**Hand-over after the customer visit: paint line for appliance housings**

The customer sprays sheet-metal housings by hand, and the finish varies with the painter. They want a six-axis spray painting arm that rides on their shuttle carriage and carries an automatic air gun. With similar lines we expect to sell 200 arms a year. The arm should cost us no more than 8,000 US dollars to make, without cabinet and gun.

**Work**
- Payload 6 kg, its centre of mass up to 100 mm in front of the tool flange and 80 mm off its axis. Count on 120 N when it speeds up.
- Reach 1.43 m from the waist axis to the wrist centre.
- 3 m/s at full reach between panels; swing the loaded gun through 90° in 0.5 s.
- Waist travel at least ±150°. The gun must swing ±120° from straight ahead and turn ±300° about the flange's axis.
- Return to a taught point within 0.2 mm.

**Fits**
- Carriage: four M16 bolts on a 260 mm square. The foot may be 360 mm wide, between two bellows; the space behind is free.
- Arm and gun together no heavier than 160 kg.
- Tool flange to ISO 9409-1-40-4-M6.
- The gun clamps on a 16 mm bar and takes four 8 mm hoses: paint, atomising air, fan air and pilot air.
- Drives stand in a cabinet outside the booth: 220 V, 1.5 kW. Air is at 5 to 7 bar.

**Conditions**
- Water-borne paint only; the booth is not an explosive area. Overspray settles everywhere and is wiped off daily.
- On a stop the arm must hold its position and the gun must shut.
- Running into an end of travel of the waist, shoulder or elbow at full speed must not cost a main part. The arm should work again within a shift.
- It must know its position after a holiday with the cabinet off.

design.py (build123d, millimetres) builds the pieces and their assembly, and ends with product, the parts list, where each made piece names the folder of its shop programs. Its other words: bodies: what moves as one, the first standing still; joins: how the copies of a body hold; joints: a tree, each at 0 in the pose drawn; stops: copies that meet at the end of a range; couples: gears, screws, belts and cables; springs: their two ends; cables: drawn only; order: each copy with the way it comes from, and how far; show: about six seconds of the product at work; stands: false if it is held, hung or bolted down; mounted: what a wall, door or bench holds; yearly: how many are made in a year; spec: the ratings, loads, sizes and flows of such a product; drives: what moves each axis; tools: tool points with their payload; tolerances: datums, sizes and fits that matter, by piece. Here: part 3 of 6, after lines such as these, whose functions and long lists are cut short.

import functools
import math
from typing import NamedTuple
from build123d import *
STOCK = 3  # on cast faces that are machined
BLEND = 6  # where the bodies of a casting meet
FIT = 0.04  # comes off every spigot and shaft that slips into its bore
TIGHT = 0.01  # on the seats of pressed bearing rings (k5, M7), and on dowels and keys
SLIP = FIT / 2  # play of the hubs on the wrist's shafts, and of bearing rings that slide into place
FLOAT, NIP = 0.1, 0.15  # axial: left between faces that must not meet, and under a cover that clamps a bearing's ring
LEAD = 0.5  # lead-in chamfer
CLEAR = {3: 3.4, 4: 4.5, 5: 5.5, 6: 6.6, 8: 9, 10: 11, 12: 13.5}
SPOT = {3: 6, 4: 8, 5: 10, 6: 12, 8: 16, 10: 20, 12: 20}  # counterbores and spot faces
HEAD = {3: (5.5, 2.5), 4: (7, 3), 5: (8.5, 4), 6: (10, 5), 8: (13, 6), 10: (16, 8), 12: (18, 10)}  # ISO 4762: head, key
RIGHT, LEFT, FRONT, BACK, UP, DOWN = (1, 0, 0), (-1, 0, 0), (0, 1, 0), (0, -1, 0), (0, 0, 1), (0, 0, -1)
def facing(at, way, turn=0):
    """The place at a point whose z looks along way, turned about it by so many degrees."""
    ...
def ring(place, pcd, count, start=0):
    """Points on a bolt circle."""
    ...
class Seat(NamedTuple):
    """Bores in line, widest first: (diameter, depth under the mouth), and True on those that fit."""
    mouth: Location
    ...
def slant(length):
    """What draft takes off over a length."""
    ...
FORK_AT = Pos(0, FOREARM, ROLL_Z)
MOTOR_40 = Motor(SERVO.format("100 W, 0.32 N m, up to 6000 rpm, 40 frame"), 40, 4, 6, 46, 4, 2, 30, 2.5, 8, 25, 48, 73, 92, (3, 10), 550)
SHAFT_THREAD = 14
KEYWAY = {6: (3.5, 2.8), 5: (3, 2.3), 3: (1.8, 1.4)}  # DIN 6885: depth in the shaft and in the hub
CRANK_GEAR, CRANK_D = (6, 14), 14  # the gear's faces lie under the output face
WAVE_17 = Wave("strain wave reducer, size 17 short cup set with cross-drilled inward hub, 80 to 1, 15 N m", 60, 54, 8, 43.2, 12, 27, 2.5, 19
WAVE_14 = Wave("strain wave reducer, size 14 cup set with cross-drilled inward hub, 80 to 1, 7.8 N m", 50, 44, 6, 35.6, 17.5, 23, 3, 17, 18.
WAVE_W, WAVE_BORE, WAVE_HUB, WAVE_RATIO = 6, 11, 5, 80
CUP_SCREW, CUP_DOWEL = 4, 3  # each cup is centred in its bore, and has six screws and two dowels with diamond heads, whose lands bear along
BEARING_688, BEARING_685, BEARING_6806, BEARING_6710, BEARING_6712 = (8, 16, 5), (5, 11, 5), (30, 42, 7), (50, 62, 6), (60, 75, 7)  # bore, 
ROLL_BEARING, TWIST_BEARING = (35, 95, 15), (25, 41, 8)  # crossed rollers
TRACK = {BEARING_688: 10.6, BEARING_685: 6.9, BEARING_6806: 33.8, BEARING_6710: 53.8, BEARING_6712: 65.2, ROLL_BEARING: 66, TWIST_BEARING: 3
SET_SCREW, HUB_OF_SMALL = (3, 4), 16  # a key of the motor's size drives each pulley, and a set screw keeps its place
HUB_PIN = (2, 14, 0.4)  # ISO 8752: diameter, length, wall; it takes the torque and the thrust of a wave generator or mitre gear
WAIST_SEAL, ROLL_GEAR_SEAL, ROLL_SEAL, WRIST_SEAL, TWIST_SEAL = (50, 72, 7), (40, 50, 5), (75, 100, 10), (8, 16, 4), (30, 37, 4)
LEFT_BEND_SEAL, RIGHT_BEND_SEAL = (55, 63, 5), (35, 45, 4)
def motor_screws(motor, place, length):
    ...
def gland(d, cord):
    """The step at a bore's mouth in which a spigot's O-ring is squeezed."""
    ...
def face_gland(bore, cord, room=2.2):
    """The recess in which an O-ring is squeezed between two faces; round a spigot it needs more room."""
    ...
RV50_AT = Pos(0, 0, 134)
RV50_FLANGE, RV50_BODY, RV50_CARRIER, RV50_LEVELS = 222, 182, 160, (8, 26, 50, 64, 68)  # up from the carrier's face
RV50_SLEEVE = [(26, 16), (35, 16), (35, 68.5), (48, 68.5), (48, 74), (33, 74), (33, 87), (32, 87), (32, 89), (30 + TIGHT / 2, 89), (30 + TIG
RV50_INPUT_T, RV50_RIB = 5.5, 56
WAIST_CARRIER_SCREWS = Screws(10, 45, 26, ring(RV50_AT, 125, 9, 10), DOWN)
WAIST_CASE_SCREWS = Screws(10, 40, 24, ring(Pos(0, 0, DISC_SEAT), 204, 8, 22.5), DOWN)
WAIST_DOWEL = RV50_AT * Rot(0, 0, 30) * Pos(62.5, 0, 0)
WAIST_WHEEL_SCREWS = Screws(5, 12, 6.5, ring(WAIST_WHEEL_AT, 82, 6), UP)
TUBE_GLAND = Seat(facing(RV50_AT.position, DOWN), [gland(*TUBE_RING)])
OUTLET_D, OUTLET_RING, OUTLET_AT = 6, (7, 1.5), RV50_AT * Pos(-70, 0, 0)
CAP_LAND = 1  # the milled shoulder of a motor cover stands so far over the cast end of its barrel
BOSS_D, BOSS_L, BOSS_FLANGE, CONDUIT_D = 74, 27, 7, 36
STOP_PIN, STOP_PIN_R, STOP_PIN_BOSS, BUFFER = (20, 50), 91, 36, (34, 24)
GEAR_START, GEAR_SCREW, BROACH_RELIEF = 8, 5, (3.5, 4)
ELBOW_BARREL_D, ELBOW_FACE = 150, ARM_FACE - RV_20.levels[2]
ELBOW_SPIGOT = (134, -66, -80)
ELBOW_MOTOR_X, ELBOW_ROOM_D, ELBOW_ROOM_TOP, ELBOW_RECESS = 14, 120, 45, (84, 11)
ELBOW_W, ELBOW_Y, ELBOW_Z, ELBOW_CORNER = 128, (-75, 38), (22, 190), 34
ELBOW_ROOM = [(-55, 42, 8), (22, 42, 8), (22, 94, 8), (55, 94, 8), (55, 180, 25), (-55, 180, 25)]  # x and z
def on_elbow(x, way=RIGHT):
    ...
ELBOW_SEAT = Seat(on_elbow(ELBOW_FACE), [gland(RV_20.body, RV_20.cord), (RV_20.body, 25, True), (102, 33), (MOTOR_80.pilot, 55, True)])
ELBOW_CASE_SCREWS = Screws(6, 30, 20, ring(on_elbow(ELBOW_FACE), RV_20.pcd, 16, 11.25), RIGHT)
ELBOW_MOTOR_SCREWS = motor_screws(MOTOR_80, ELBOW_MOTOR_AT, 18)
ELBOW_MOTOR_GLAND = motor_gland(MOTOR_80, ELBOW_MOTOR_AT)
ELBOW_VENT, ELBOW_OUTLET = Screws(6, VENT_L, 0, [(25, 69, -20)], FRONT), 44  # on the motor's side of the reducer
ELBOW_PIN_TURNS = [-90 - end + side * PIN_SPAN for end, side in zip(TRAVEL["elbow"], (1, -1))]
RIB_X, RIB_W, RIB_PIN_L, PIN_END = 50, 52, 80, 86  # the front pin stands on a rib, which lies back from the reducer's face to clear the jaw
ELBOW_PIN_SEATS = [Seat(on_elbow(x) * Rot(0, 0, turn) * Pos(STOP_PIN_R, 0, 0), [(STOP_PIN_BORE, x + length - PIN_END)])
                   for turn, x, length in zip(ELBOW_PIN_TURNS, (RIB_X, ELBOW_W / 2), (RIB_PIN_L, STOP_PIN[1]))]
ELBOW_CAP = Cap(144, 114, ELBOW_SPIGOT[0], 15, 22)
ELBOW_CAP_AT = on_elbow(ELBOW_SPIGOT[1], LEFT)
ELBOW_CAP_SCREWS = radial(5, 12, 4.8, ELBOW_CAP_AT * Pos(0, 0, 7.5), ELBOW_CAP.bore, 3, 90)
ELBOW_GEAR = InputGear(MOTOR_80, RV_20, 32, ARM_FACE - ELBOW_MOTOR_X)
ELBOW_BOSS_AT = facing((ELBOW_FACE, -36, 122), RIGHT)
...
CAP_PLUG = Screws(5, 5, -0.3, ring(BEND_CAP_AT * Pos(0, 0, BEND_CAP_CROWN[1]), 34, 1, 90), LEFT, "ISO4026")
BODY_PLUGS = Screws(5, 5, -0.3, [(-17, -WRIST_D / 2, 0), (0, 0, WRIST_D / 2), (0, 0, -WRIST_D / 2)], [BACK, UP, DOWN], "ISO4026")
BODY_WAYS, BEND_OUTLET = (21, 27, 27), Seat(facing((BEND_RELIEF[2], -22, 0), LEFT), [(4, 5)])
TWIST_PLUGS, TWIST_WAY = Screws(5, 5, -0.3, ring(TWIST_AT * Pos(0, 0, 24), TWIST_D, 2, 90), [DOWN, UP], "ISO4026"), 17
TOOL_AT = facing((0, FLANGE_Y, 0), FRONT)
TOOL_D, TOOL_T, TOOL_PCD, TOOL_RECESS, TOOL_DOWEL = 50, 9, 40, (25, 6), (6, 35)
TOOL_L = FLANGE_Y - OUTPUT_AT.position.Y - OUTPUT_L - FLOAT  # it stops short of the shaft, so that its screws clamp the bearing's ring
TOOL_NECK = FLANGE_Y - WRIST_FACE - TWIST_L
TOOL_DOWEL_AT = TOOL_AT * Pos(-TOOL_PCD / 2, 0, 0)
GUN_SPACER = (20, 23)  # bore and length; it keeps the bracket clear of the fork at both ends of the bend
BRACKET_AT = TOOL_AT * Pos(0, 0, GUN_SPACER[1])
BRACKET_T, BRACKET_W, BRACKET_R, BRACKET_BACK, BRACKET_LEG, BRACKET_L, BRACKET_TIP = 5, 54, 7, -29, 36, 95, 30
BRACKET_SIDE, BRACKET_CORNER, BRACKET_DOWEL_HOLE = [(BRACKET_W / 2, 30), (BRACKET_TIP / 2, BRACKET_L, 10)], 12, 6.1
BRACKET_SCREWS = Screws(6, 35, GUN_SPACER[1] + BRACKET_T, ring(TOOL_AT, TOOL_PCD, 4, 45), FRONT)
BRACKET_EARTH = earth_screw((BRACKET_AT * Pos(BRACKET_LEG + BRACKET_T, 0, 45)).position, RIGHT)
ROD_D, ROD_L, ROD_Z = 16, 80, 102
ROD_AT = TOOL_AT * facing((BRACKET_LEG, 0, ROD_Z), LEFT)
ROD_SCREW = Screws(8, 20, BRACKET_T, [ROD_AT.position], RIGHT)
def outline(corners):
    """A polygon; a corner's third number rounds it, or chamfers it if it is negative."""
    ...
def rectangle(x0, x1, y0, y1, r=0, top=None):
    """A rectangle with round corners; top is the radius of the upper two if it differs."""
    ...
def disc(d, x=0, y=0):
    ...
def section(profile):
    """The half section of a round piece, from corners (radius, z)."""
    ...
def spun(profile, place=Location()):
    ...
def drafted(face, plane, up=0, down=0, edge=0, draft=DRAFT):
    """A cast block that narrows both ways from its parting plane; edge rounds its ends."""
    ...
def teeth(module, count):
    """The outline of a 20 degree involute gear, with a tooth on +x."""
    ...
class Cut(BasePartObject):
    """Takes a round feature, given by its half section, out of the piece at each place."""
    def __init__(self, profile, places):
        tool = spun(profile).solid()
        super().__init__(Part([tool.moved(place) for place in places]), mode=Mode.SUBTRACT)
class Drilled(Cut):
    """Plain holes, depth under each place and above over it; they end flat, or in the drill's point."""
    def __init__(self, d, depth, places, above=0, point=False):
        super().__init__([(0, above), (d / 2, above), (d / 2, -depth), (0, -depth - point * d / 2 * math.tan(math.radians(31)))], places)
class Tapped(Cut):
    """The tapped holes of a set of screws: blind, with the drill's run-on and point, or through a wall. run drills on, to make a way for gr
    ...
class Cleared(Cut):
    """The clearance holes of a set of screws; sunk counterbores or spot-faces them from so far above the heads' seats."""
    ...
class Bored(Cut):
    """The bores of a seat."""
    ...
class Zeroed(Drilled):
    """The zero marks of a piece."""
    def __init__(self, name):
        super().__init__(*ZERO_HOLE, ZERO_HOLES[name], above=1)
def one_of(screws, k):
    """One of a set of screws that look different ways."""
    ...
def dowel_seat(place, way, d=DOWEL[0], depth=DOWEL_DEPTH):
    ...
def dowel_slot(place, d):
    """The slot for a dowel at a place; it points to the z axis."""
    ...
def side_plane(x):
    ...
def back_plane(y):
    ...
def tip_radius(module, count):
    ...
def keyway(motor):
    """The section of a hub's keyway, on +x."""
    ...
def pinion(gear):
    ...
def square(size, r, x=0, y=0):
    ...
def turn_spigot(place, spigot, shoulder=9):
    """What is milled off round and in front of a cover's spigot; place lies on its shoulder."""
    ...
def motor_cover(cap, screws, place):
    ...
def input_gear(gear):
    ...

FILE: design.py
# ---------------------------------------------------------------- Elbow
@functools.cache
def elbow_skin():
    half, boss = ELBOW_W / 2, NOSE_FLANGE[0] / 2
    with BuildPart() as skin:
        add(drafted(rectangle(ELBOW_Y[0] - STOCK - 1.5, ELBOW_Y[1], *ELBOW_Z), Plane.YZ, half, half))
        fillet([e for e in skin.edges() if abs(e.center().X) > half - 1 and e.center().Z > ELBOW_Z[1] - 3], ELBOW_CORNER)
        add(drafted(disc(ELBOW_BARREL_D), Plane.YZ, ELBOW_FACE + STOCK, -ELBOW_SPIGOT[1] - CAP_LAND))
        fillet([e for e in skin.edges(Select.NEW) if abs(e.center().X) < half - 5 and e.center().Y < 0], BLEND - 1)
        add(drafted(disc(ELBOW_SPIGOT[0] + 2 * STOCK + 3), Plane.YZ, down=STOCK - ELBOW_SPIGOT[2]))
        add(spun([(0, -12), (boss - 0.5, -12), (boss - 0.5, STOCK), (0, STOCK + 2)], ROLL_AT))
        add(drafted(disc(BOSS_D + 2), Plane(ELBOW_BOSS_AT * Pos(0, 0, -12)), 12 + STOCK))
        y, top = VALVE_AT.position.Y, VALVE_AT.position.Z
        add(drafted(rectangle(y - VALVE[1] / 2 - 2, y + VALVE[1] / 2 + 2, top - 10, top + STOCK), Plane.YZ, VALVE[0] / 2 + 2, VALVE[0] / 2 + 2))
        rib = RIB_W / 2
        add(drafted(Rot(0, 0, ELBOW_PIN_TURNS[0]) * rectangle(ELBOW_BARREL_D / 2 - 2 * rib, STOP_PIN_R + rib, -rib, rib, rib - 1), Plane.YZ, RIB_X, edge=2))
    return skin.part


@functools.cache
def elbow_room():
    """The room of the elbow motor, open to the left, and that of the roll motor, open to the back."""
    wall = ROLL_WALL_Y - STOCK
    with BuildPart() as room:
        with BuildSketch(side_plane(ELBOW_MOTOR_X - STOCK)):
            Circle(ELBOW_ROOM_D / 2)
            add(rectangle(wall, ELBOW_ROOM_D, ELBOW_ROOM_TOP, ELBOW_ROOM_D), mode=Mode.SUBTRACT)
        extrude(amount=ELBOW_SPIGOT[2] - ELBOW_MOTOR_X)
        extrude(back_plane(wall) * outline(ELBOW_ROOM), amount=wall - ELBOW_Y[0] + 2 * STOCK)
    return room.part


ELBOW_CONDUIT_SEAT = Seat(ELBOW_BOSS_AT, [(CONDUIT_D + 2, 12)])


def make_elbow_housing():
    with BuildPart() as housing:
        add(elbow_skin())
        add(elbow_room(), mode=Mode.SUBTRACT)
        split(bisect_by=side_plane(ELBOW_FACE), keep=Keep.BOTTOM)
        split(bisect_by=back_plane(ELBOW_Y[0]), keep=Keep.BOTTOM)
        split(bisect_by=Plane.XY.offset(VALVE_AT.position.Z), keep=Keep.BOTTOM)
        Drilled(NOSE_FLANGE[0] + 2, 0, [ROLL_AT], above=10)
        add(turn_spigot(ELBOW_CAP_AT, ELBOW_SPIGOT), mode=Mode.SUBTRACT)
        extrude(Plane(on_elbow(ELBOW_MOTOR_X, LEFT)) * square(*ELBOW_RECESS), amount=10, mode=Mode.SUBTRACT)
        for pad in ROLL_WALL_PADS:
            extrude(back_plane(ROLL_WALL_Y) * rectangle(*pad), amount=10, mode=Mode.SUBTRACT)
        for seat in (ELBOW_SEAT, ELBOW_MOTOR_GLAND, ROLL_SEAT, ROLL_MOTOR_SEAT, ELBOW_CONDUIT_SEAT, VALVE_LEAD, *ELBOW_PIN_SEATS):
            Bored(seat)
        for screws, way in ((ELBOW_VENT, ELBOW_OUTLET), (ROLL_NIPPLE, ROLL_GREASE_WAY), (ROLL_VENT, ROLL_GREASE_WAY)):
            Drilled(SPOT[screws.size], 0, screws.holes(), above=6)
            Tapped(screws, run=way)
        for screws in (ELBOW_CASE_SCREWS, ELBOW_MOTOR_SCREWS, ROLL_CASE_SCREWS, ROLL_MOTOR_SCREWS, NOSE_SCREWS, REAR_SCREWS, PLUG_BLOCK_SCREWS, VALVE_SCREWS):
            Tapped(screws)
        Tapped(ELBOW_BOSS_SCREWS, through=12)
        Tapped(ELBOW_CAP_SCREWS, through=8)
        Tapped(ELBOW_CLIP_SCREW, through=ELBOW_WALL)
        Zeroed("Elbow housing")
    return housing.part


def make_elbow_cover():
    return motor_cover(ELBOW_CAP, ELBOW_CAP_SCREWS, ELBOW_CAP_AT)


def make_elbow_input_gear():
    return input_gear(ELBOW_GEAR)


def rear_outline(inset, low, top):
    """low and top round the lower and the upper corners."""
    half, high = ELBOW_W / 2 - inset, (ELBOW_Z[1] - ELBOW_Z[0]) / 2 - 0.5 - inset
    return rectangle(-half, half, -high, high, low, top)


@functools.cache
def rear_skin():
    with BuildPart() as skin:
        add(drafted(rear_outline(0, 5, ELBOW_CORNER), Plane.XY.offset(-STOCK), REAR_FLANGE + STOCK))
        add(drafted(rear_outline(REAR_INSET, 14, 27), Plane.XY, REAR_DEPTH, edge=12))
        fillet(skin.faces().filter_by(Plane.XY).sort_by(Axis.Z)[1].inner_wires()[0].edges(), 2)
    return skin.part


@functools.cache
def rear_room():
    return drafted(rear_outline(REAR_INSET + REAR_WALL, 10, 23), Plane.XY.offset(-STOCK), REAR_DEPTH - REAR_WALL + STOCK, edge=8)

def make_rear_cover():
    with BuildPart() as cover:
        add(rear_skin())
        add(rear_room(), mode=Mode.SUBTRACT)
        split(bisect_by=Plane.XY, keep=Keep.TOP)
        Cleared(REAR_SCREWS, REAR_AT, sunk=3)
    return cover.part


# ---------------------------------------------------------------- Roll
def make_roll_pinion():
    return pinion(ROLL_GEAR)


def roll_wheel_profile():
    """The hub at its back runs in the seal between the gears' grease and the cable way."""
    r, bore, pilot, hub = tip_radius(ROLL_MODULE, ROLL_WHEEL), SHF_BORE / 2, SHF_INPUT[0] / 2, ROLL_GEAR_SEAL[0] / 2
    return [(bore, 0), (pilot + 0.5, 0), (pilot + 0.5, -ROLL_WHEEL_HUB), (hub, -ROLL_WHEEL_HUB, -1), (hub, 0), (r, 0), (r, ROLL_WHEEL_W), (pilot, ROLL_WHEEL_W, -LEAD), (pilot, ROLL_WHEEL_WEB), (bore, ROLL_WHEEL_WEB)]


def make_roll_wheel():
    with BuildPart() as wheel:
        extrude(teeth(ROLL_MODULE, ROLL_WHEEL), amount=ROLL_WHEEL_W)
        extrude(disc(ROLL_GEAR_SEAL[0]), amount=-ROLL_WHEEL_HUB)
        revolve(section(roll_wheel_profile()), Axis.Z, mode=Mode.INTERSECT)
        Cleared(ROLL_WHEEL_SCREWS, ROLL_WHEEL_AT)
    return wheel.part


def make_cable_sleeve():
    """Keeps the wrist's cables off the reducer's fast shaft."""
    with BuildPart() as sleeve:
        revolve(section(SLEEVE), Axis.Z)
    return sleeve.part


def roll_disc_flat():
    """Four spokes carry its rim, and the shaft is screwed to the rim half-way between them."""
    with BuildSketch(mode=Mode.PRIVATE) as slots:
        add(disc(ROLL_DISC_SLOTS[1]) - disc(ROLL_DISC_SLOTS[0]))
        for turn in (45, -45):
            Rectangle(ROLL_DISC_D, ROLL_DISC_SPOKE, rotation=turn, mode=Mode.SUBTRACT)
        fillet(slots.vertices(), 1.5)
    with BuildSketch() as flat:
        Circle(ROLL_DISC_D / 2)
        Circle(ROLL_DISC_BORE / 2, mode=Mode.SUBTRACT)
        add(slots.sketch, mode=Mode.SUBTRACT)
        with Locations(*[hole.position for hole in ROLL_SHAFT_SCREWS.holes(ROLL_DISC_AT) + ROLL_DISC_SCREWS.holes(ROLL_SHAFT_AT)]):
            Circle(CLEAR[ROLL_DISC_SCREWS.size] / 2, mode=Mode.SUBTRACT)
    return flat.face()


def disc_dowel_slots():
    return [dowel_slot(Pos(x, y), ROLL_DOWEL[0]) for x, y, _ in ((ROLL_DISC_AT.inverse() * place).position for place in OUTPUT_DOWELS + SPIDER_DOWELS)]


def make_roll_coupling_disc():
    with BuildPart() as part:
        extrude(roll_disc_flat(), amount=ROLL_DISC_T)
        extrude(disc_dowel_slots(), amount=ROLL_DISC_T, mode=Mode.SUBTRACT)
    return part.part


def roll_shaft_profile():
    bore, r, end = ROLL_SHAFT_BORE / 2, ROLL_SHAFT_D / 2, ROLL_SHAFT_L
    flange, front, rim, relief = ROLL_SHAFT_FLANGE[0] / 2, end - ROLL_SHAFT_FLANGE[1], ROLL_DISC_D / 2, ROLL_DISC_SLOTS[1] / 2
    spigot, tip, pilot = (ROLL_BEARING[0] - FIT) / 2, end + ROLL_SPIGOT_L, SHF_PILOT / 2
    return [(relief, 0), (rim, 0, -LEAD), (rim, SPIDER_T), (r, SPIDER_T, 1), (r, front), (flange, front), (flange, end, -LEAD), (spigot, end), (spigot, tip, -LEAD), (bore, tip, -1),
            (bore, SHF_PILOT_L + 1), (pilot, SHF_PILOT_L + 1), (pilot, SPIDER_RELIEF, -LEAD), (relief, SPIDER_RELIEF)]


def spider_outline():
    with BuildSketch() as spider:
        Circle(SPIDER_HUB / 2)
        for turn in (0, 90):
            Rectangle(ROLL_DISC_D + 2, SPIDER_ARM, rotation=turn)
        fillet([v for v in spider.vertices() if abs(math.hypot(v.X, v.Y) - SPIDER_HUB / 2) < 0.1 and min(abs(v.X), abs(v.Y)) > 1], 4)
        with PolarLocations(SPIDER_HEAD[0], 4):
            Rectangle(ROLL_DISC_D / 2 + 1 - SPIDER_HEAD[0], SPIDER_HEAD[1], align=(Align.MIN, Align.CENTER))
        fillet([v for v in spider.vertices() if abs(math.hypot(v.X, v.Y) - math.hypot(SPIDER_HEAD[0], SPIDER_ARM / 2)) < 0.1], 4)
    return spider.face()


def tongue_cheeks():
    """What is milled off the shaft's spigot on both sides of its tongue."""
    r, foot = ROLL_BEARING[0] / 2 + 1, ROLL_SHAFT_L + ROLL_SPIGOT_L - ROLL_TONGUE[1]
    return [Rot(0, 0, turn) * Pos(0, 0, foot) * rectangle((ROLL_TONGUE[0] - TONGUE_PLAY) / 2, r, -r, r) for turn in (0, 180)]


def driver_holes():
    """A key reaches the reducer's screws through the front flange."""
    return [Pos(hole.position.X, hole.position.Y, ROLL_SHAFT_L) for hole in ROLL_SHAFT_SCREWS.holes(ROLL_SHAFT_AT)]


def make_roll_shaft():
    with BuildPart() as shaft:
        revolve(section(roll_shaft_profile()), Axis.Z)
        extrude(disc(ROLL_DISC_D + 1) - spider_outline(), amount=SPIDER_T, mode=Mode.SUBTRACT)
        Tapped(ROLL_DISC_SCREWS, ROLL_SHAFT_AT, through=SPIDER_T)
        Drilled(ROLL_DOWEL[0], ROLL_DOWEL[1] - ROLL_DOWEL_OUT, [ROLL_SHAFT_AT.inverse() * place for place in SPIDER_DOWELS])
        extrude(tongue_cheeks(), amount=ROLL_TONGUE[1], mode=Mode.SUBTRACT)
        Tapped(HUB_SCREWS, ROLL_SHAFT_AT)
        Drilled(DRIVER_HOLE, ROLL_SHAFT_FLANGE[1], driver_holes())
    return shaft.part


def nose_skin():
    flange, r, collar = NOSE_FLANGE[0] / 2 + STOCK, NOSE_D / 2, NOSE_COLLAR[0] / 2
    step, end = NOSE_L - NOSE_COLLAR[1], NOSE_L + STOCK
    return spun([(0, -STOCK - 2), (NOSE_BORE[0] / 2, -STOCK - 2), (flange, 0.5 - STOCK), (flange, NOSE_FLANGE[1] + 2), (r, NOSE_FLANGE[1] + 3, 3), (r, step - 8, 6), (collar, step, 6), (collar, end), (0, end + 2)])


def nose_room():
    wide, narrow = (d / 2 for d in NOSE_BORE)
    return spun([(0, -STOCK - 2), (wide, -STOCK - 2), (wide, NOSE_SEAT - 34, 6), (narrow, NOSE_SEAT - 18, 4), (narrow, NOSE_SEAT + STOCK), (wide, NOSE_SEAT + STOCK + 1), (wide, NOSE_L + STOCK + 2), (0, NOSE_L + STOCK + 2)])


NOSE_SEATS = [Seat(facing((0, 0, 0), DOWN), [(SHF_FLANGE[0], 13, True)]), Seat(Pos(0, 0, NOSE_L), [(*ROLL_SEAL[1:], True), (ROLL_BEARING[1], NOSE_L - NOSE_SEAT, True)])]


def make_roll_housing():
    flange, thick = NOSE_FLANGE[0] / 2, NOSE_FLANGE[1]
    with BuildPart() as nose:
        add(nose_skin())
        add(nose_room(), mode=Mode.SUBTRACT)
        revolve(section([(0, 0), (flange, 0, -LEAD), (flange, thick), (NOSE_D / 2 + 1.5, thick), (NOSE_D / 2 + 1.5, thick + 9), (flange, thick + 9), (flange, NOSE_L), (0, NOSE_L)]), Axis.Z, mode=Mode.INTERSECT)
        for seat in NOSE_SEATS:
            Bored(seat)
        Cleared(NOSE_SCREWS, ROLL_AT)
        Tapped(ROLL_BEARING_SCREWS, ROLL_AT)
        Tapped(NOSE_PLUGS, ROLL_AT, through=7)
        Zeroed("Roll housing")
    return nose.part


def roll_hub_profile():
    spigot, neck, collar, hole = (ROLL_BEARING[0] - FIT) / 2, ROLL_SEAL[0] / 2, HUB_COLLAR[0] / 2, ROLL_SHAFT_BORE / 2
    return [(hole, -ROLL_SPIGOT_L, -1), (spigot, -ROLL_SPIGOT_L, -LEAD), (spigot, 0), (29, 0), (29, 1), (neck, 1, -1), (neck, HUB_COLLAR[1]), (collar, HUB_COLLAR[1], -1), (collar, HUB_COLLAR[2], -3), (HUB_D[0] / 2, HUB_COLLAR[2] + 1),
            (HUB_D[1] / 2, HUB_L - 2 * HUB_FLANGE_L), (HUB_D[1] / 2, HUB_L - HUB_FLANGE_L), (collar, HUB_L - HUB_FLANGE_L, -LEAD), (collar, HUB_L, -LEAD),
            (HUB_BORE / 2, HUB_L, -LEAD), (HUB_BORE / 2, HUB_FLOOR), (hole, HUB_FLOOR)]


HUB_DOWEL_DEPTH = FOREARM_DOWEL[1] / 2 + 1


def hub_dowel_slot():
    """The floor of the slot for the forearm's dowel."""
    return dowel_slot(HUB_AT.inverse() * FOREARM_DOWEL_AT * Pos(0, 0, -HUB_DOWEL_DEPTH), FOREARM_DOWEL[0])


def hub_slot():
    return Pos(0, 0, ROLL_TONGUE[1] - ROLL_SPIGOT_L) * rectangle(-ROLL_TONGUE[0] / 2, ROLL_TONGUE[0] / 2, -ROLL_BEARING[0] / 2 - 6, ROLL_BEARING[0] / 2 + 6)


def make_roll_hub():
    with BuildPart() as hub:
        revolve(section(roll_hub_profile()), Axis.Z)
        extrude(hub_slot(), amount=-ROLL_TONGUE[1], mode=Mode.SUBTRACT)
        Cleared(HUB_SCREWS, HUB_AT)
        Tapped(FOREARM_SCREWS, HUB_AT)
        extrude(hub_dowel_slot(), amount=HUB_DOWEL_DEPTH, mode=Mode.SUBTRACT)
        Zeroed("Roll hub")
    return hub.part


# ---------------------------------------------------------------- Forearm and wrist
FOREARM_AXIS = facing((0, 0, 0), FRONT)
FOREARM_SPIGOT_AT, FOREARM_SPIGOT = facing((0, TUBE_Y, 0), BACK), (HUB_BORE, 0, -SPIGOT_L)
FOREARM_SEAT_AT = facing((0, TUBE_Y + FOREARM_FLANGE[1], 0), FRONT)  # of the screws' heads
FOREARM_DOWEL_SEAT = dowel_seat(FORK_AT.inverse() * FOREARM_DOWEL_AT, BACK, FOREARM_DOWEL[0], FOREARM_FLANGE[1])


def fork_outline(inset=0):
    half = FORK_H / 2 - inset
    return outline([(FORK_BACK + inset, -half, FORK_CORNER - inset), (half, -half, half - 0.5), (half, half, half - 0.5), (FORK_BACK + inset, half, FORK_CORNER - inset)])


@functools.cache
def forearm_skin():
    end, spigot = TUBE_Y - SPIGOT_L - STOCK, HUB_BORE / 2 + STOCK
    wide, slim, back = FOREARM_FLANGE[0] / 2, FOREARM_D / 2, TUBE_Y + FOREARM_FLANGE[1] + STOCK
    with BuildPart() as skin:
        add(drafted(fork_outline(), Plane.YZ, FORK_SIDE + STOCK, FORK_SIDE + STOCK))
        add(spun([(0, end - 1), (spigot, end), (spigot, TUBE_Y - STOCK - 1), (wide, TUBE_Y - STOCK), (wide, back - 1), (slim, back), (slim, FORK_BACK - 16, 14), (slim + 7, FORK_BACK + 4), (0, FORK_BACK + 4)], FOREARM_AXIS))
        add(drafted(rectangle(*CLIP_PAD[:3], CLIP_PAD[3] + STOCK), Plane.YZ, CLIP_PAD_X, CLIP_PAD_X))
    return skin.part


@functools.cache
def forearm_room():
    """The bore for the cables, the window for the motors, and the gap between the tines."""
    with BuildPart() as room:
        extrude(Plane.YZ * rectangle(*MOTOR_WINDOW), amount=FORK_SIDE + STOCK, both=True)
        extrude(back_plane(MOTOR_WINDOW[0] + 1) * disc(FOREARM_BORE), amount=MOTOR_WINDOW[0] - TUBE_Y + SPIGOT_L + STOCK + 2)
        extrude(rectangle(-FORK_GAP / 2, FORK_GAP / 2, FORK_THROAT, FORK_H, 4), amount=FORK_H, both=True)
    return room.part


def fork_pocket():
    with BuildSketch() as pocket:
        Circle(FORK_POCKET_D / 2)
        for part in FORK_POCKETS:
            add(rectangle(*part))
    return pocket.face()


def lead_notch(k):
    return FORK_FLOORS_AT[k] * Pos(0, 0, -LEAD_NOTCH_DEPTH) * rectangle(*LEAD_NOTCH)


def make_forearm():
    with BuildPart() as forearm:
        add(forearm_skin())
        add(forearm_room(), mode=Mode.SUBTRACT)
        split(bisect_by=side_plane(FORK_SIDE), keep=Keep.BOTTOM)
        split(bisect_by=side_plane(-FORK_SIDE), keep=Keep.TOP)
        for k, side in enumerate((-1, 1)):
            extrude(side_plane(side * FORK_FLOOR) * fork_pocket(), amount=side * 20, mode=Mode.SUBTRACT)
            extrude(lead_notch(k), amount=LEAD_NOTCH_DEPTH, mode=Mode.SUBTRACT)
        add(turn_spigot(FOREARM_SPIGOT_AT, FOREARM_SPIGOT, (FOREARM_FLANGE[0] - HUB_BORE) / 2 + 1), mode=Mode.SUBTRACT)
        extrude(Plane(FOREARM_SEAT_AT) * (disc(FOREARM_FLANGE[0] + 2) - disc(FOREARM_D + 2)), amount=2 * STOCK, mode=Mode.SUBTRACT)
        split(bisect_by=Plane.XY.offset(CLIP_PAD[3]), keep=Keep.BOTTOM)
        for seat in (*TINE_SEATS, FOREARM_DOWEL_SEAT):
            Bored(seat)
        for screws in (BEND_HOUSING_SCREWS, CROSS_HOUSING_SCREWS, *PLUG_HOLDER_SCREWS):
            Tapped(screws, through=FORK_FLOOR - FORK_GAP / 2)
        for screws in (*MOTOR_PLATE_SCREWS, *LID_SCREWS, FORK_CLIP_SCREW, FORK_EARTH):
            Tapped(screws)
        Cleared(FOREARM_SCREWS, FORK_AT)
        Zeroed("Forearm")
    return forearm.part


@functools.cache
def lid_skin():
    with BuildPart() as skin:
        add(drafted(fork_outline(slant(FORK_SIDE)), Plane.XY.offset(-LID_STOCK), LID_FLANGE + LID_STOCK, edge=2))
        add(drafted(outline(LID_BULGE), Plane.XY, LID_H, edge=6, draft=4))
        fillet(skin.edges(Select.NEW), 2)
        add(drafted(disc(LID_DOME[0]), Plane.XY.offset(LID_H - 2), LID_DOME[1] - LID_H + 2, edge=3, draft=20))
        fillet(skin.edges(Select.NEW), 2)
    return skin.part


def lid_mouth():
    with BuildSketch() as inside:
        add(outline(LID_BULGE))
        offset(amount=-LID_WALL)
    return inside.face()


@functools.cache
def lid_room():
    with BuildPart() as room:
        add(drafted(lid_mouth(), Plane.XY.offset(-LID_STOCK), LID_H - LID_WALL + LID_STOCK, edge=2, draft=4))
        add(drafted(disc(LID_DOME[0] - 11), Plane.XY.offset(LID_H - 5), LID_DOME[1] - LID_WALL - LID_H + 5, edge=1, draft=10))
    return room.part


def make_wrist_cover():
    with BuildPart() as lid:
        add(lid_skin())
        add(lid_room(), mode=Mode.SUBTRACT)
        split(bisect_by=Plane.XY, keep=Keep.TOP)
        Cleared(LID_SCREWS[1], LIDS_AT[1], sunk=1)
    return lid.part


def motor_plate_flat():
    """Its open slots let the motor slide each way, to take the belt and to tighten it."""
    with BuildSketch() as flat:
        add(rectangle(*MOTOR_PLATE))
        Circle(MOTOR_40.pilot / 2 + 0.15, mode=Mode.SUBTRACT)
        with Locations(*[(x + math.copysign(2 * MOTOR_SLIDE, x), y) for x, y in MOTOR_PLATE_POINTS]):
            SlotCenterToCenter(6 * MOTOR_SLIDE, CLEAR[4], mode=Mode.SUBTRACT)
    return flat.face()


def make_motor_plate():
    with BuildPart() as plate:
        extrude(motor_plate_flat(), amount=MOTOR_PLATE_T)
        Tapped(WRIST_MOTOR_SCREWS[1], WRIST_MOTORS_AT[1], through=MOTOR_PLATE_T)
    return plate.part


def make_plug_holder():
    """A cradle on a stem: two plugs snap in from above, and the motor's leads pass under it."""
    (length, width, thick), top = HOLDER_FOOT, PLUG_HEIGHT + WRIST_PLUG[1] + FLOAT
    inner, outer = ((PLUG_PITCH + side * (WRIST_PLUG[0] + 2 * FLOAT)) / 2 for side in (-1, 1))
    barb, rim = outer - FLOAT - HOLDER_BARB, outer + HOLDER_WALL
    half = [(width / 2, 0), (width / 2, PLUG_HEIGHT - thick, 2), (rim, PLUG_HEIGHT - thick, 1), (rim, top + 2), (outer + 0.5, top + 2), (barb, top + 0.4), (barb, top), (outer, top), (outer, PLUG_HEIGHT),
            (inner, PLUG_HEIGHT), (inner, top)]
    with BuildPart() as holder:
        extrude(Plane.YZ * outline([*half, *[(-y, *rest) for y, *rest in half[::-1]]]), amount=HOLDER_T)
        extrude(rectangle(0, length, -width / 2, width / 2), amount=thick)
        Cleared(PLUG_HOLDER_SCREWS[0], FORK_FLOORS_AT[0] * PLUG_HOLDER_AT)
    return holder.part


def seal_land(bearing, seal):
    """A housing's outline from the shoulder of its wrist bearing, up a cone that opens the seal's lip, to the end of the lip's land."""
    face, shoulder, land = JOURNAL_X - FORK_FLOOR, TRACK[bearing] / 2 - 0.1, seal[0] / 2
    return [(shoulder, face), (land, face + 1.4), (land, LAND_END)]


def bend_housing_profile():
    """Journal of the left wrist bearing, and seat of the circular spline and the cap."""
    inner, outer = JOURNAL_X - BEARING_6710[2] - FORK_FLOOR, JOURNAL_X - FORK_FLOOR
    journal, spigot, flange, seat = (BEARING_6710[0] - SLIP) / 2, (BEND_SPIGOT - FIT) / 2, BEND_FLANGE[0] / 2, WAVE_17.d / 2
    groove, depth = face_gland(*SPLINE_RING)
    return [(22.5, inner), (journal, inner, -LEAD), (journal, outer), *seal_land(BEARING_6710, LEFT_BEND_SEAL), (spigot, LAND_END, -LEAD), (spigot, 0), (flange, 0), (flange, BEND_FLANGE[1], -LEAD),
            (seat, BEND_FLANGE[1], -LEAD), (seat, -1), (groove / 2, -1), (groove / 2, -1 - depth), (22.5, -1 - depth)]


def make_bend_housing():
    with BuildPart() as housing:
        revolve(section(bend_housing_profile()), Axis.Z)
        Cleared(BEND_HOUSING_SCREWS, BEND_HOUSING_AT)
        Tapped(BEND_SPLINE_SCREWS, BEND_HOUSING_AT)  # they end short of the lip's track
    return housing.part


def seal_end(floor):
    """The outer end of a pulley shaft's housing: the seat of its seal, and the lip between that and the bearing."""
    seat, end = WRIST_SEAL[1] / 2, floor + WRIST_SEAL_AT.position.Z - OUTER_BEARING - BEARING_688[2]
    return [(12, end, -LEAD), (seat, end, -0.3), (seat, end - WRIST_SEAL[2]), (LIP_D / 2, end - WRIST_SEAL[2]), (LIP_D / 2, floor)]


def bend_cap_profile():
    r, seat, floor = (WAVE_17.d - FIT) / 2, (BEARING_688[1] - TIGHT) / 2, OUTER_BEARING + BEARING_688[2] + BEND_CAP_AT.position.X
    (groove, depth), (crown, high) = face_gland(*SPLINE_RING), BEND_CAP_CROWN
    return [(groove / 2, 0), (r, 0, -LEAD), (r, BEND_CAP_T), (crown / 2, BEND_CAP_T), (crown / 2, high, -LEAD), (12, high), *seal_end(floor), (seat, floor), (seat, depth, -0.3), (groove / 2, depth)]


def make_bend_cap():
    with BuildPart() as cap:
        revolve(section(bend_cap_profile()), Axis.Z)
        Cleared(BEND_SPLINE_SCREWS, BEND_CAP_AT)
        Tapped(CAP_PLUG, BEND_CAP_AT, through=BEND_CAP_CROWN[1])
    return cap.part


class Shaft(NamedTuple):
    """A stepped wrist shaft, measured from the wrist centre: its start, each (diameter, end), the places of its cross pins, and whether it has a pulley's key."""
    start: float
    steps: list
    pins: list
    keyed: bool

    def profile(self):
        corners, z = [(0, self.start)], self.start
        for d, end in self.steps:
            lead = 1 if 0 < corners[-1][0] - d / 2 < FIT else 0  # a bearing's journal rises from the slip fit in a short cone
            corners += [(d / 2, z + lead), (d / 2, end)]
            z = end
        return [corners[0], (*corners[1], -0.3), *corners[2:-1], (*corners[-1], -0.3), (0, z)]


PULLEY_END = BELT_X + PULLEY_L - (PULLEY_L - PULLEY_HUB) / 2
JOURNAL = BEARING_688[0] + TIGHT / 2
PULLEY_STEPS = [(SHOULDER_D, OUTER_BEARING), (JOURNAL, OUTER_BEARING + BEARING_688[2]), (MOTOR_40.shaft - SLIP, PULLEY_END)]
MITRE_STEPS = [(MITRE_BORE - SLIP, MITRE_BACK), (JOURNAL, INNER_BEARING + BEARING_688[2])]
BEND_SHAFT = Shaft(25.5, [(BEARING_685[0] - SLIP, PILOT_BEARING + BEARING_685[2] + FLOAT), (6.5, 31.5), (WAVE_17.shaft - SLIP, 45.7), *PULLEY_STEPS], [-BEND_WAVE_AT.position.X - WAVE_HUB / 2], True)
CROSS_SHAFT = Shaft(8, MITRE_STEPS + PULLEY_STEPS, [MITRE_PIN_Z], True)
TWIST_SHAFT = Shaft(8, [*MITRE_STEPS, (SHOULDER_D, TWIST_FRONT_BEARING), (JOURNAL, 46.3), (WAVE_14.shaft - SLIP, 57)], [MITRE_PIN_Z, TWIST_WAVE_AT.position.Y + WAVE_HUB / 2], False)
PULLEY_KEY_AT = Pos(0, 0, PULLEY_END - MOTOR_40.shaft_length)  # the key lies as far from the shaft's end as a motor's


def across(z):
    """The middle of a cross pin."""
    return facing((0, 0, z), RIGHT)


def wrist_shaft(shaft):
    with BuildPart() as part:
        revolve(section(shaft.profile()), Axis.Z)
        Drilled(HUB_PIN[0], SHOULDER_D, [across(z) for z in shaft.pins], above=SHOULDER_D)
        if shaft.keyed:
            extrude(PULLEY_KEY_AT * key_seat(MOTOR_40), amount=MOTOR_40.key[0], mode=Mode.SUBTRACT)
    return part.part


def make_bend_shaft():
    return wrist_shaft(BEND_SHAFT)


def make_cross_shaft():
    return wrist_shaft(CROSS_SHAFT)


def make_twist_shaft():
    return wrist_shaft(TWIST_SHAFT)


def cross_housing_profile():
    """Journal of the right wrist bearing, and seat of both bearings of the cross shaft."""
    start, floor = INNER_BEARING - FORK_FLOOR, OUTER_BEARING + BEARING_688[2] - FORK_FLOOR
    journal, spigot, flange, seat = (BEARING_6806[0] - SLIP) / 2, (CROSS_SPIGOT - FIT) / 2, CROSS_FLANGE[0] / 2, (BEARING_688[1] - TIGHT) / 2
    return [(seat, start, -0.3), (journal, start, -LEAD), (journal, JOURNAL_X - FORK_FLOOR), *seal_land(BEARING_6806, RIGHT_BEND_SEAL), (spigot, LAND_END, -LEAD), (spigot, SHIM_T), (flange, SHIM_T),
            (flange, CROSS_FLANGE[1], -LEAD), (12, CROSS_FLANGE[1]), *seal_end(floor), (seat, floor)]


def make_cross_housing():
    with BuildPart() as housing:
        revolve(section(cross_housing_profile()), Axis.Z)
        Cleared(CROSS_HOUSING_SCREWS, CROSS_HOUSING_AT)
    return housing.part


def wrist_shim_flat():
    with BuildSketch() as flat:
        Circle(CROSS_FLANGE[0] / 2)
        Circle(CROSS_SPIGOT / 2 + 0.25, mode=Mode.SUBTRACT)
        with Locations(*[hole.position for hole in CROSS_HOUSING_SCREWS.holes(CROSS_HOUSING_AT)]):
            Circle(CLEAR[CROSS_HOUSING_SCREWS.size] / 2, mode=Mode.SUBTRACT)
    return flat.face()


def make_wrist_shim():
    with BuildPart() as shim:
        extrude(wrist_shim_flat(), amount=SHIM_T)
    return shim.part


def wrist_outline():
    r, nose = WRIST_D / 2, TWIST_D / 2 + 0.5
    return outline([(-r, -r, r - 0.5), (8, -r, 40), (WRIST_FACE, -nose, 2), (WRIST_FACE, nose, 2), (8, r, 40), (-r, r, r - 0.5)])


def make_wrist_body():
    boss, groove, floor = BEND_RELIEF
    with BuildPart() as body:
        extrude(Plane.YZ * wrist_outline(), amount=WRIST_W / 2, both=True)
        Bored(BEND_BEARING_SEAT)
        Drilled(groove, floor - BEND_CUP_X, [BEND_CUP_AT])
        extrude(Plane(BEND_CUP_AT) * disc(boss), amount=BEND_CUP_X - floor)
        for seat in (BEND_PILOT_SEAT, *BEND_DOWEL_SEATS, BEND_OUTLET, CROSS_SEAT, TWIST_SEAT):
            Bored(seat)
        Tapped(BEND_CUP_SCREWS)
        Tapped(TWIST_SCREWS)
        for k, way in enumerate(BODY_WAYS):
            Tapped(one_of(BODY_PLUGS, k), run=way)
        Zeroed("Wrist body")
    return body.part


def cartridge_profile():
    """Holds both bearings of the twist shaft, and centres the nose on the wrist body."""
    start, floor = INNER_BEARING - WRIST_FACE, TWIST_FRONT_BEARING + BEARING_688[2] - WRIST_FACE
    seat, spigot, flange = (BEARING_688[1] - TIGHT) / 2, (GEAR_ROOM - FIT) / 2, (WAVE_14.d - FIT) / 2
    return [(seat, start, -0.3), (spigot, start, -LEAD), (spigot, 0), (flange, 0), (flange, CARTRIDGE_T, -LEAD), (19, CARTRIDGE_T), (19, floor + 1), (LIP_D / 2, floor + 1), (LIP_D / 2, floor), (seat, floor)]


def make_twist_cartridge():
    with BuildPart() as cartridge:
        revolve(section(cartridge_profile()), Axis.Z)
        Cleared(TWIST_SPLINE_SCREWS, TWIST_AT)
    return cartridge.part


def twist_housing_profile():
    """The bearing stands out of its front, so that the clamp ring bears on the bearing whatever its width."""
    r, seat, bearing, floor, end = TWIST_D / 2, WAVE_14.d / 2, TWIST_BEARING[1] / 2, TWIST_L - TWIST_BEARING[2], TWIST_L - TWIST_PILOT
    (back, back_depth), (front, front_depth) = face_gland(*NOSE_RING, room=2.6), gland(*FLANGE_RING)
    return [(seat, back_depth), (back / 2, back_depth), (back / 2, 0), (r, 0, -LEAD), (r, end, -LEAD), (front / 2, end), (front / 2, end - front_depth), (bearing, end - front_depth), (bearing, floor),
            (18.5, floor), (18.5, CARTRIDGE_T + WAVE_W), (seat, CARTRIDGE_T + WAVE_W)]


def make_twist_housing():
    with BuildPart() as housing:
        revolve(section(twist_housing_profile()), Axis.Z)
        Cleared(TWIST_SCREWS, TWIST_AT)
        Tapped(TWIST_SPLINE_SCREWS, TWIST_AT)
        Tapped(TWIST_PLUGS, TWIST_AT, run=TWIST_WAY)
        Zeroed("Twist housing")
    return housing.part

def clamp_ring_profile():
    """The lip that clamps the bearing is also the shoulder of the seal."""
    r, seal, pilot, back, floor = TWIST_D / 2, TWIST_SEAL[1] / 2, (TWIST_BEARING[1] + FIT) / 2, NIP - TWIST_PILOT, TWIST_RING_T - TWIST_SEAL[2]
    boss, step = TWIST_RING_STEP[0] / 2, TWIST_RING_STEP[1]
    return [(pilot, back, -0.3), (r, back, -LEAD), (r, step, -LEAD), (boss, step), (boss, TWIST_RING_T, -LEAD), (seal, TWIST_RING_T, -LEAD), (seal, floor), (seal - 1, floor), (seal - 1, 0), (pilot, 0)]


def make_clamp_ring():
    with BuildPart() as clamp:
        revolve(section(clamp_ring_profile()), Axis.Z)
        Cleared(TWIST_SCREWS, TWIST_RING_AT)
    return clamp.part


def output_shaft_profile():
    pilot, journal, shoulder = (WAVE_BORE - FIT) / 2, TWIST_BEARING[0] / 2, 2.5
    return [(0, -2.5), (pilot, -2.5, -0.3), (pilot, 0), (14.5, 0, -0.3), (14.5, shoulder), (journal, shoulder), (journal, OUTPUT_L, -0.3), (0, OUTPUT_L)]


def make_output_shaft():
    with BuildPart() as shaft:
        revolve(section(output_shaft_profile()), Axis.Z)
        Cleared(TWIST_CUP_SCREWS, OUTPUT_AT)
        Drilled(CUP_DOWEL, 0, [OUTPUT_AT.inverse() * place for place in TWIST_DOWELS], above=OUTPUT_L)
    return shaft.part


def tool_flange_profile():
    r, neck, spigot, recess = (TOOL_D - FIT) / 2, TWIST_SEAL[0] / 2, (TWIST_BEARING[0] - FIT) / 2, TOOL_RECESS[0] / 2
    return [(0, -TOOL_L), (spigot, -TOOL_L, -0.3), (spigot, -TOOL_NECK), (neck, -TOOL_NECK, -LEAD), (neck, -TOOL_T), (r, -TOOL_T, -LEAD), (r, 0, -LEAD), (recess, 0, -LEAD), (recess, -TOOL_RECESS[1]), (0, -TOOL_RECESS[1])]


FLANGE_DOWEL_SEATS = [dowel_seat(TOOL_AT.inverse() * place * Pos(0, 0, OUTPUT_L + FLOAT), DOWN, CUP_DOWEL, 3.8) for place in TWIST_DOWELS]


def make_tool_flange():
    with BuildPart() as flange:
        revolve(section(tool_flange_profile()), Axis.Z)
        Tapped(TWIST_CUP_SCREWS, TOOL_AT)
        for seat in FLANGE_DOWEL_SEATS:
            Bored(seat)
        Tapped(BRACKET_SCREWS, TOOL_AT, through=TOOL_T)
        Drilled(TOOL_DOWEL[0], TOOL_T, [TOOL_AT.inverse() * TOOL_DOWEL_AT])
        Zeroed("Tool flange")
    return flange.part


def gun_spacer_profile():
    (bore, length), r, pilot = GUN_SPACER, TOOL_D / 2, (TOOL_RECESS[0] - FIT) / 2
    return [(bore / 2, -3), (pilot, -3, -LEAD), (pilot, 0), (r, 0, -LEAD), (r, length, -LEAD), (bore / 2, length, -LEAD)]


def make_gun_spacer():
    with BuildPart() as spacer:
        revolve(section(gun_spacer_profile()), Axis.Z)
        Cleared(BRACKET_SCREWS, TOOL_AT)
        Drilled(BRACKET_DOWEL_HOLE, 0, [TOOL_AT.inverse() * TOOL_DOWEL_AT], above=GUN_SPACER[1])
    return spacer.part


def make_gun_bracket():
    outside, half = BRACKET_LEG + BRACKET_T, BRACKET_W / 2
    with BuildPart() as bracket:
        extrude(Plane.XZ * outline([(BRACKET_BACK, 0), (outside, 0, BRACKET_R + BRACKET_T), (outside, BRACKET_L), (BRACKET_LEG, BRACKET_L), (BRACKET_LEG, BRACKET_T, BRACKET_R), (BRACKET_BACK, BRACKET_T)]), amount=half, both=True)
        extrude(Plane.YZ * outline([(-half, -1), (half, -1), *BRACKET_SIDE, *[(-y, *rest) for y, *rest in BRACKET_SIDE[::-1]]]), amount=50, both=True, mode=Mode.INTERSECT)
        fillet(bracket.edges().filter_by(Axis.Z).group_by(Axis.X)[0], BRACKET_CORNER)
        Cleared(BRACKET_SCREWS, BRACKET_AT)
        Cleared(ROD_SCREW, BRACKET_AT)
        Tapped(BRACKET_EARTH, BRACKET_AT, through=BRACKET_T)
        Drilled(BRACKET_DOWEL_HOLE, 0, [TOOL_AT.inverse() * TOOL_DOWEL_AT], above=BRACKET_T)
    return bracket.part


def gun_rod_profile():
    r = (ROD_D - FIT) / 2
    return [(0, 0), (r, 0, -0.3), (r, ROD_L, -1), (0, ROD_L)]


def make_gun_rod():
    with BuildPart() as rod:
        revolve(section(gun_rod_profile()), Axis.Z)
        Tapped(ROD_SCREW, ROD_AT)
    return rod.part


# ---------------------------------------------------------------- Bought: servo motors
GAP = 0.05  # between the parts of a bought unit that turn
SOCKET_H = 11


def motor_outline(motor):
    """The case, with its corners taken off to clear the flange's screws."""
    half, cut = motor.frame / 2, motor.frame - (motor.pcd - HEAD[motor.screw][0] - 2) / math.sqrt(2)
    return outline([(half, half, -cut), (-half, half, -cut), (-half, -half, -cut), (half, -half, -cut)])


def motor_socket(motor, lead):
    """The middle of the keyed socket for the power and brake lead, or for the encoder's."""
    z = -motor.stator + 14 if lead == "power" else -(motor.brake + motor.length) / 2
    return Vector(-motor.frame / 2 - SOCKET_H / 2, 0, z)


def socket_block(motor, lead):
    return Pos(motor_socket(motor, lead) + (0.5, 0, 0)) * Solid.make_box(SOCKET_H + 1, 20, 16).moved(Pos(-SOCKET_H / 2 - 0.5, -10, -8))


def rotor_profile(motor, gap=0):
    shaft, core, tail = motor.shaft / 2 + gap, 0.27 * motor.frame + gap, 0.4 * motor.shaft + gap
    front, back = -motor.flange - 4 + gap, -motor.stator + 8 - gap
    return [(0, motor.shaft_length), (shaft, motor.shaft_length, -LEAD), (shaft, front), (core, front), (core, back), (tail, back), (tail, -motor.length + 8 - gap), (0, -motor.length + 8 - gap)]


def make_stator(motor):
    with BuildPart() as stator:
        extrude(square(motor.frame, motor.corner), amount=-motor.flange)
        extrude(motor_outline(motor), amount=-motor.stator)
        revolve(section([(0, 0), ((motor.pilot - FIT) / 2, 0), ((motor.pilot - FIT) / 2, motor.pilot_length, -LEAD), (0, motor.pilot_length)]), Axis.Z)
        if motor.large:
            add(socket_block(motor, "power"))
        Cut(rotor_profile(motor, GAP), [Location()])
        Cleared(motor_screws(motor, Location(), 0))
    return stator.part


def key_place(motor):
    return facing((motor.shaft / 2 - KEYWAY[motor.key[0]][0], 0, motor.shaft_length - 4 - motor.key[1] / 2), RIGHT)


def key_outline(motor, under=0):
    with BuildSketch() as key:
        SlotOverall(motor.key[1], motor.key[0] - under, rotation=90)
    return key.face()


def key_seat(motor):
    return key_place(motor) * key_outline(motor, 2 * TIGHT)


def make_rotor(motor):
    with BuildPart() as rotor:
        revolve(section(rotor_profile(motor)), Axis.Z)
        extrude(key_seat(motor), amount=motor.key[0], mode=Mode.SUBTRACT)
        if motor.large:
            Drilled(GEAR_SCREW, SHAFT_THREAD, [Pos(0, 0, motor.shaft_length)])
    return rotor.part


def make_brake(motor):
    with BuildPart() as brake:
        extrude(Plane.XY.offset(-motor.stator) * motor_outline(motor), amount=motor.stator - motor.brake)
        Cut(rotor_profile(motor, GAP), [Location()])
    return brake.part


def make_encoder(motor):
    with BuildPart() as encoder:
        extrude(Plane.XY.offset(-motor.brake) * motor_outline(motor), amount=motor.brake - motor.length)
        chamfer(encoder.faces().sort_by(Axis.Z)[0].edges(), 2)
        if motor.large:
            add(socket_block(motor, "encoder"))
        Cut(rotor_profile(motor, GAP), [Location()])
    return encoder.part


def make_key(motor):
    with BuildPart() as key:
        extrude(key_outline(motor), amount=motor.key[0])
        chamfer(key.edges().filter_by(Plane.XY), 0.3)
    return key.part


# ---------------------------------------------------------------- Bought: reducers
def case_profile(flange, body, carrier, levels, rib):
    front, near, far, back, _ = levels
    r, seat = carrier / 2 + GAP, (body - FIT) / 2
    return [(r, front), (seat, front, -LEAD), (seat, near), (flange / 2, near, -LEAD), (flange / 2, far, -LEAD), (seat, far), (seat, back, -LEAD), (r, back), (r, far + 8), (rib, far + 8), (rib, near + 14), (r, near + 14)]


def carrier_profile(carrier, tail, levels, bore, rib):
    _, near, far, back, end = levels
    r = (carrier - FIT) / 2
    return [(bore / 2, 0), (r, 0, -LEAD), (r, near + 14 - GAP), (rib - GAP, near + 14 - GAP), (rib - GAP, far + 8 + GAP), (r, far + 8 + GAP), (r, back), (tail / 2, back), (tail / 2, end), (bore / 2, end)]


def backward(profile):
    return [(r, -z, *edge) for r, z, *edge in profile]


def make_waist_reducer_case():
    with BuildPart() as case:
        revolve(section(case_profile(RV50_FLANGE, RV50_BODY, RV50_CARRIER, RV50_LEVELS, RV50_RIB)), Axis.Z)
        Cleared(WAIST_CASE_SCREWS, RV50_AT)
    return case.part


def make_waist_reducer_carrier():
    r, z = RV50_SLEEVE[1]
    with BuildPart() as carrier:
        revolve(section(carrier_profile(RV50_CARRIER, RV50_CARRIER - 12, RV50_LEVELS, WAIST_SEAL[0] + 1, RV50_RIB)), Axis.Z)
        Drilled(2 * (r + GAP), 0, [Pos(0, 0, z - GAP)], above=RV50_LEVELS[-1])
        Bored(TUBE_GLAND._replace(mouth=RV50_AT.inverse() * TUBE_GLAND.mouth))
        Tapped(WAIST_CARRIER_SCREWS, RV50_AT)
        Drilled(OUTLET_D, 0, [RV50_AT.inverse() * OUTLET_AT], above=RV50_LEVELS[1] + 14)
        Bored(dowel_seat(RV50_AT.inverse() * WAIST_DOWEL, DOWN))
    return carrier.part


def make_waist_reducer_input():
    with BuildPart() as sleeve:
        revolve(section(RV50_SLEEVE), Axis.Z)
        Tapped(WAIST_WHEEL_SCREWS, RV50_AT, through=RV50_INPUT_T)
    return sleeve.part


def make_cycloid_case(rv, screws, place):
    with BuildPart() as case:
        revolve(section(backward(case_profile(rv.flange, rv.body, rv.carrier, rv.levels, rv.rib))), Axis.Z)
        Cleared(screws, place)
    return case.part


def cranks_at(rv):
    return [Pos(side * rv.cranks, 0, 0) * Rot(0, 0, 180 / rv.wheel) for side in (-1, 1)]


def face_ring(rv):
    """Bore and cord of the O-ring in a carrier's face."""
    return rv.carrier - 4 * rv.cord - 2, rv.cord


def make_cycloid_carrier(rv, screws, place, dowel):
    bore, cord = face_ring(rv)
    with BuildPart() as carrier:
        revolve(section(backward(carrier_profile(rv.carrier, rv.tail, rv.levels, rv.bore, rv.rib))), Axis.Z)
        Drilled(2 * tip_radius(rv.module, rv.wheel) + 2, CRANK_GEAR[1] + GAP, cranks_at(rv))
        Drilled(CRANK_D + 2 * GAP, rv.levels[3], cranks_at(rv))
        revolve(section([(bore / 2 - 0.2 * cord, 0), (bore / 2 + 1.2 * cord, 0), (bore / 2 + 1.2 * cord, -0.8 * cord), (bore / 2 - 0.2 * cord, -0.8 * cord)]), Axis.Z, mode=Mode.SUBTRACT)
        Tapped(screws, place)
        Bored(dowel_seat(place.inverse() * dowel, UP))
    return carrier.part


def make_crank(rv):
    """A crank shaft with its spur gear."""
    with BuildPart() as crank:
        extrude(Plane.XY.offset(-CRANK_GEAR[1]) * teeth(rv.module, rv.wheel), amount=CRANK_GEAR[1] - CRANK_GEAR[0])
        extrude(Plane.XY.offset(2 - CRANK_GEAR[0]) * disc(CRANK_D), amount=CRANK_GEAR[0] - rv.levels[3] - 1)
    return crank.part


def make_roll_reducer_housing():
    flange, body, bore, back = (SHF_FLANGE[0] - FIT) / 2, (SHF_BODY[0] - FIT) / 2, SHF_OUTPUT[0] / 2 + GAP, SHF_INPUT[0] / 2 + GAP
    with BuildPart() as housing:
        revolve(section([(bore, SHF_FLANGE[1]), (flange, SHF_FLANGE[1], -LEAD), (flange, 0), (body, 0), (body, -SHF_BODY[1], -LEAD), (back, -SHF_BODY[1]), (back, -SHF_CUP), (bore, -SHF_CUP), (bore, 0), (bore - 2, 0), (bore - 2, 4), (bore, 4)]), Axis.Z)
        Cleared(ROLL_CASE_SCREWS, ROLL_AT)
    return housing.part


def make_roll_reducer_output():
    r, face, bore, pilot = SHF_OUTPUT[0] / 2, SHF_OUTPUT[1], SHF_SHAFT / 2 + GAP, (SHF_PILOT - FIT) / 2
    with BuildPart() as output:
        revolve(section([(bore, GAP - SHF_CUP), (r, GAP - SHF_CUP), (r, -GAP), (r - 2, -GAP), (r - 2, 4 + GAP), (r, 4 + GAP), (r, face, -LEAD), (pilot, face), (pilot, face + SHF_PILOT_L, -0.3), (SHF_BORE / 2, face + SHF_PILOT_L), (SHF_BORE / 2, face - 2), (bore, face - 2)]), Axis.Z)
        Tapped(ROLL_SHAFT_SCREWS, ROLL_AT)
        Drilled(ROLL_DOWEL[0], ROLL_DOWEL[1] - ROLL_DOWEL_OUT, [ROLL_AT.inverse() * place for place in OUTPUT_DOWELS])
    return output.part


def make_roll_reducer_input():
    bore, r, flange, end = SHF_BORE / 2, SHF_SHAFT / 2, (SHF_INPUT[0] - FIT) / 2, SHF_OUTPUT[1] - 2 - GAP
    with BuildPart() as shaft:
        revolve(section([(bore, -SHF_INPUT[1]), (flange, -SHF_INPUT[1], -LEAD), (flange, -SHF_CUP), (r, -SHF_CUP), (r, end), (bore, end)]), Axis.Z)
        Tapped(ROLL_WHEEL_SCREWS, ROLL_INPUT_AT)
    return shaft.part


def make_circular_spline(wave):
    with BuildPart() as spline:
        revolve(section([(wave.pitch_d / 2 + GAP, 0), ((wave.d - FIT) / 2, 0, -LEAD), ((wave.d - FIT) / 2, WAVE_W, -LEAD), (wave.pitch_d / 2 + GAP, WAVE_W)]), Axis.Z)
        Drilled(CLEAR[3], 0, [Pos(point) for point in ring(Location(), wave.pcd, wave.screws)], above=WAVE_W)
    return spline.part


def make_flexspline(wave):
    r, boss, low, wall = wave.pitch_d / 2, wave.boss / 2, -wave.cup, 0.6
    with BuildPart() as cup:
        revolve(section([(WAVE_BORE / 2, low), (boss, low), (boss, low + 0.3), (r, low + 0.3, 1.6), (r, WAVE_W - 0.1), (r - wall, WAVE_W - 0.1), (r - wall, low + 0.3 + wall, 1), (boss, low + 0.3 + wall), (boss, low + wave.boss_t), (WAVE_BORE / 2, low + wave.boss_t)]), Axis.Z)
        Drilled(CLEAR[CUP_SCREW], 0, [Pos(point) for point in ring(Pos(0, 0, low), wave.boss_pcd, 6)], above=wave.boss_t)
        Drilled(CUP_DOWEL, 0, [Pos(point) for point in ring(Pos(0, 0, low), wave.dowel_pcd, 2, 90)], above=wave.boss_t)
    return cup.part


def make_wave_generator(wave):
    r, bore, top = wave.pitch_d / 2 - 0.6 - GAP, wave.shaft / 2, WAVE_W - 0.3
    race = [(r - 1.5, top), (r - 1.5, 3), (r - 3.5, 3), (r - 3.5, top)]
    with BuildPart() as plug:
        revolve(section([(bore, -WAVE_HUB), (HUB_OF_SMALL / 2, -WAVE_HUB), (HUB_OF_SMALL / 2, 0), (r, 0, -0.3), (r, top), *race, (bore, top)]), Axis.Z)
        Drilled(HUB_PIN[0], HUB_OF_SMALL / 2, [across(-WAVE_HUB / 2)], above=HUB_OF_SMALL / 2)
    return plug.part


# ---------------------------------------------------------------- Bought: belts and mitre gears
PULLEY_R = [count * BELT_PITCH / (2 * math.pi) for count in PULLEY_TEETH]
BELT_LEAN = math.asin((PULLEY_R[0] - PULLEY_R[1]) / BELT_CENTRES)
BELT_RUN = BELT_CENTRES * math.cos(BELT_LEAN)
PULLEY_SCREW_AT = facing((0, MOTOR_40.shaft / 2, PULLEY_HUB / 2), FRONT)  # its tip, a quarter turn from the key


def along_belt(s, h):
    """The point s along the belt, clockwise from the top of the small pulley, and h outside its pitch line."""
    (small, large), lean = PULLEY_R, BELT_LEAN
    wrap = large * (math.pi - 2 * lean)
    if s < BELT_RUN:
        return (small + h) * math.sin(lean) + s * math.cos(lean), (small + h) * math.cos(lean) - s * math.sin(lean)
    if s < BELT_RUN + wrap:
        angle = math.pi / 2 - lean - (s - BELT_RUN) / large
        return BELT_CENTRES + (large + h) * math.cos(angle), (large + h) * math.sin(angle)
    s -= BELT_RUN + wrap
    if s < BELT_RUN:
        return BELT_CENTRES + (large + h) * math.sin(lean) - s * math.cos(lean), -(large + h) * math.cos(lean) - s * math.sin(lean)
    angle = lean - math.pi / 2 - (s - BELT_RUN) / small
    return (small + h) * math.cos(angle), (small + h) * math.sin(angle)


def make_belt():
    half = [(u, -BELT_LAND - depth) for u, depth in BELT_TOOTH]
    inside = [along_belt((k + 0.5) * BELT_PITCH + u, h) for k in range(BELT_TEETH) for u, h in [(-u, h) for u, h in half[::-1]] + half]
    (x0, y0), (x1, y1) = along_belt(0, BELT_BACK), along_belt(BELT_RUN, BELT_BACK)
    with BuildPart() as belt:
        with BuildLine() as back:
            Line((x0, y0), (x1, y1))
            ThreePointArc((x1, y1), (BELT_CENTRES + PULLEY_R[1] + BELT_BACK, 0), (x1, -y1))
            Line((x1, -y1), (x0, -y0))
            ThreePointArc((x0, -y0), (-PULLEY_R[0] - BELT_BACK, 0), (x0, y0))
        extrude(Pos(0, 0, -BELT_W / 2) * Face(back.wire(), [Wire.make_polygon(inside)]), amount=BELT_W, dir=UP)
    return belt.part


def make_pulley(count):
    """The small pulley's flanges guide the belt. The large one has none, so that the belt slides on from the side."""
    r, flange = count * BELT_PITCH / (2 * math.pi) - BELT_LAND, (PULLEY_L - PULLEY_HUB - PULLEY_FACE) / 2
    groove = outline([(0.3, 1), (-1.28, 0.92, 0.88), (-1.28, -0.92, 0.88), (0.3, -1)])
    with BuildPart() as pulley:
        with BuildSketch(Plane.XY.offset(PULLEY_HUB + flange)):
            Circle(r)
            with PolarLocations(r, count):
                add(groove, mode=Mode.SUBTRACT)
        extrude(amount=PULLEY_FACE)
        for z in (PULLEY_HUB, PULLEY_L - flange):
            extrude(Plane.XY.offset(z) * disc(2 * r + 4 if count == min(PULLEY_TEETH) else HUB_OF_SMALL), amount=flange)
        extrude(disc(HUB_OF_SMALL), amount=PULLEY_HUB)
        Drilled(MOTOR_40.shaft, 0, [Location()], above=PULLEY_L)
        extrude(keyway(MOTOR_40), amount=PULLEY_L, mode=Mode.SUBTRACT)
        Drilled(SET_SCREW[0], 1, [PULLEY_SCREW_AT], above=HUB_OF_SMALL / 2)
    return pulley.part
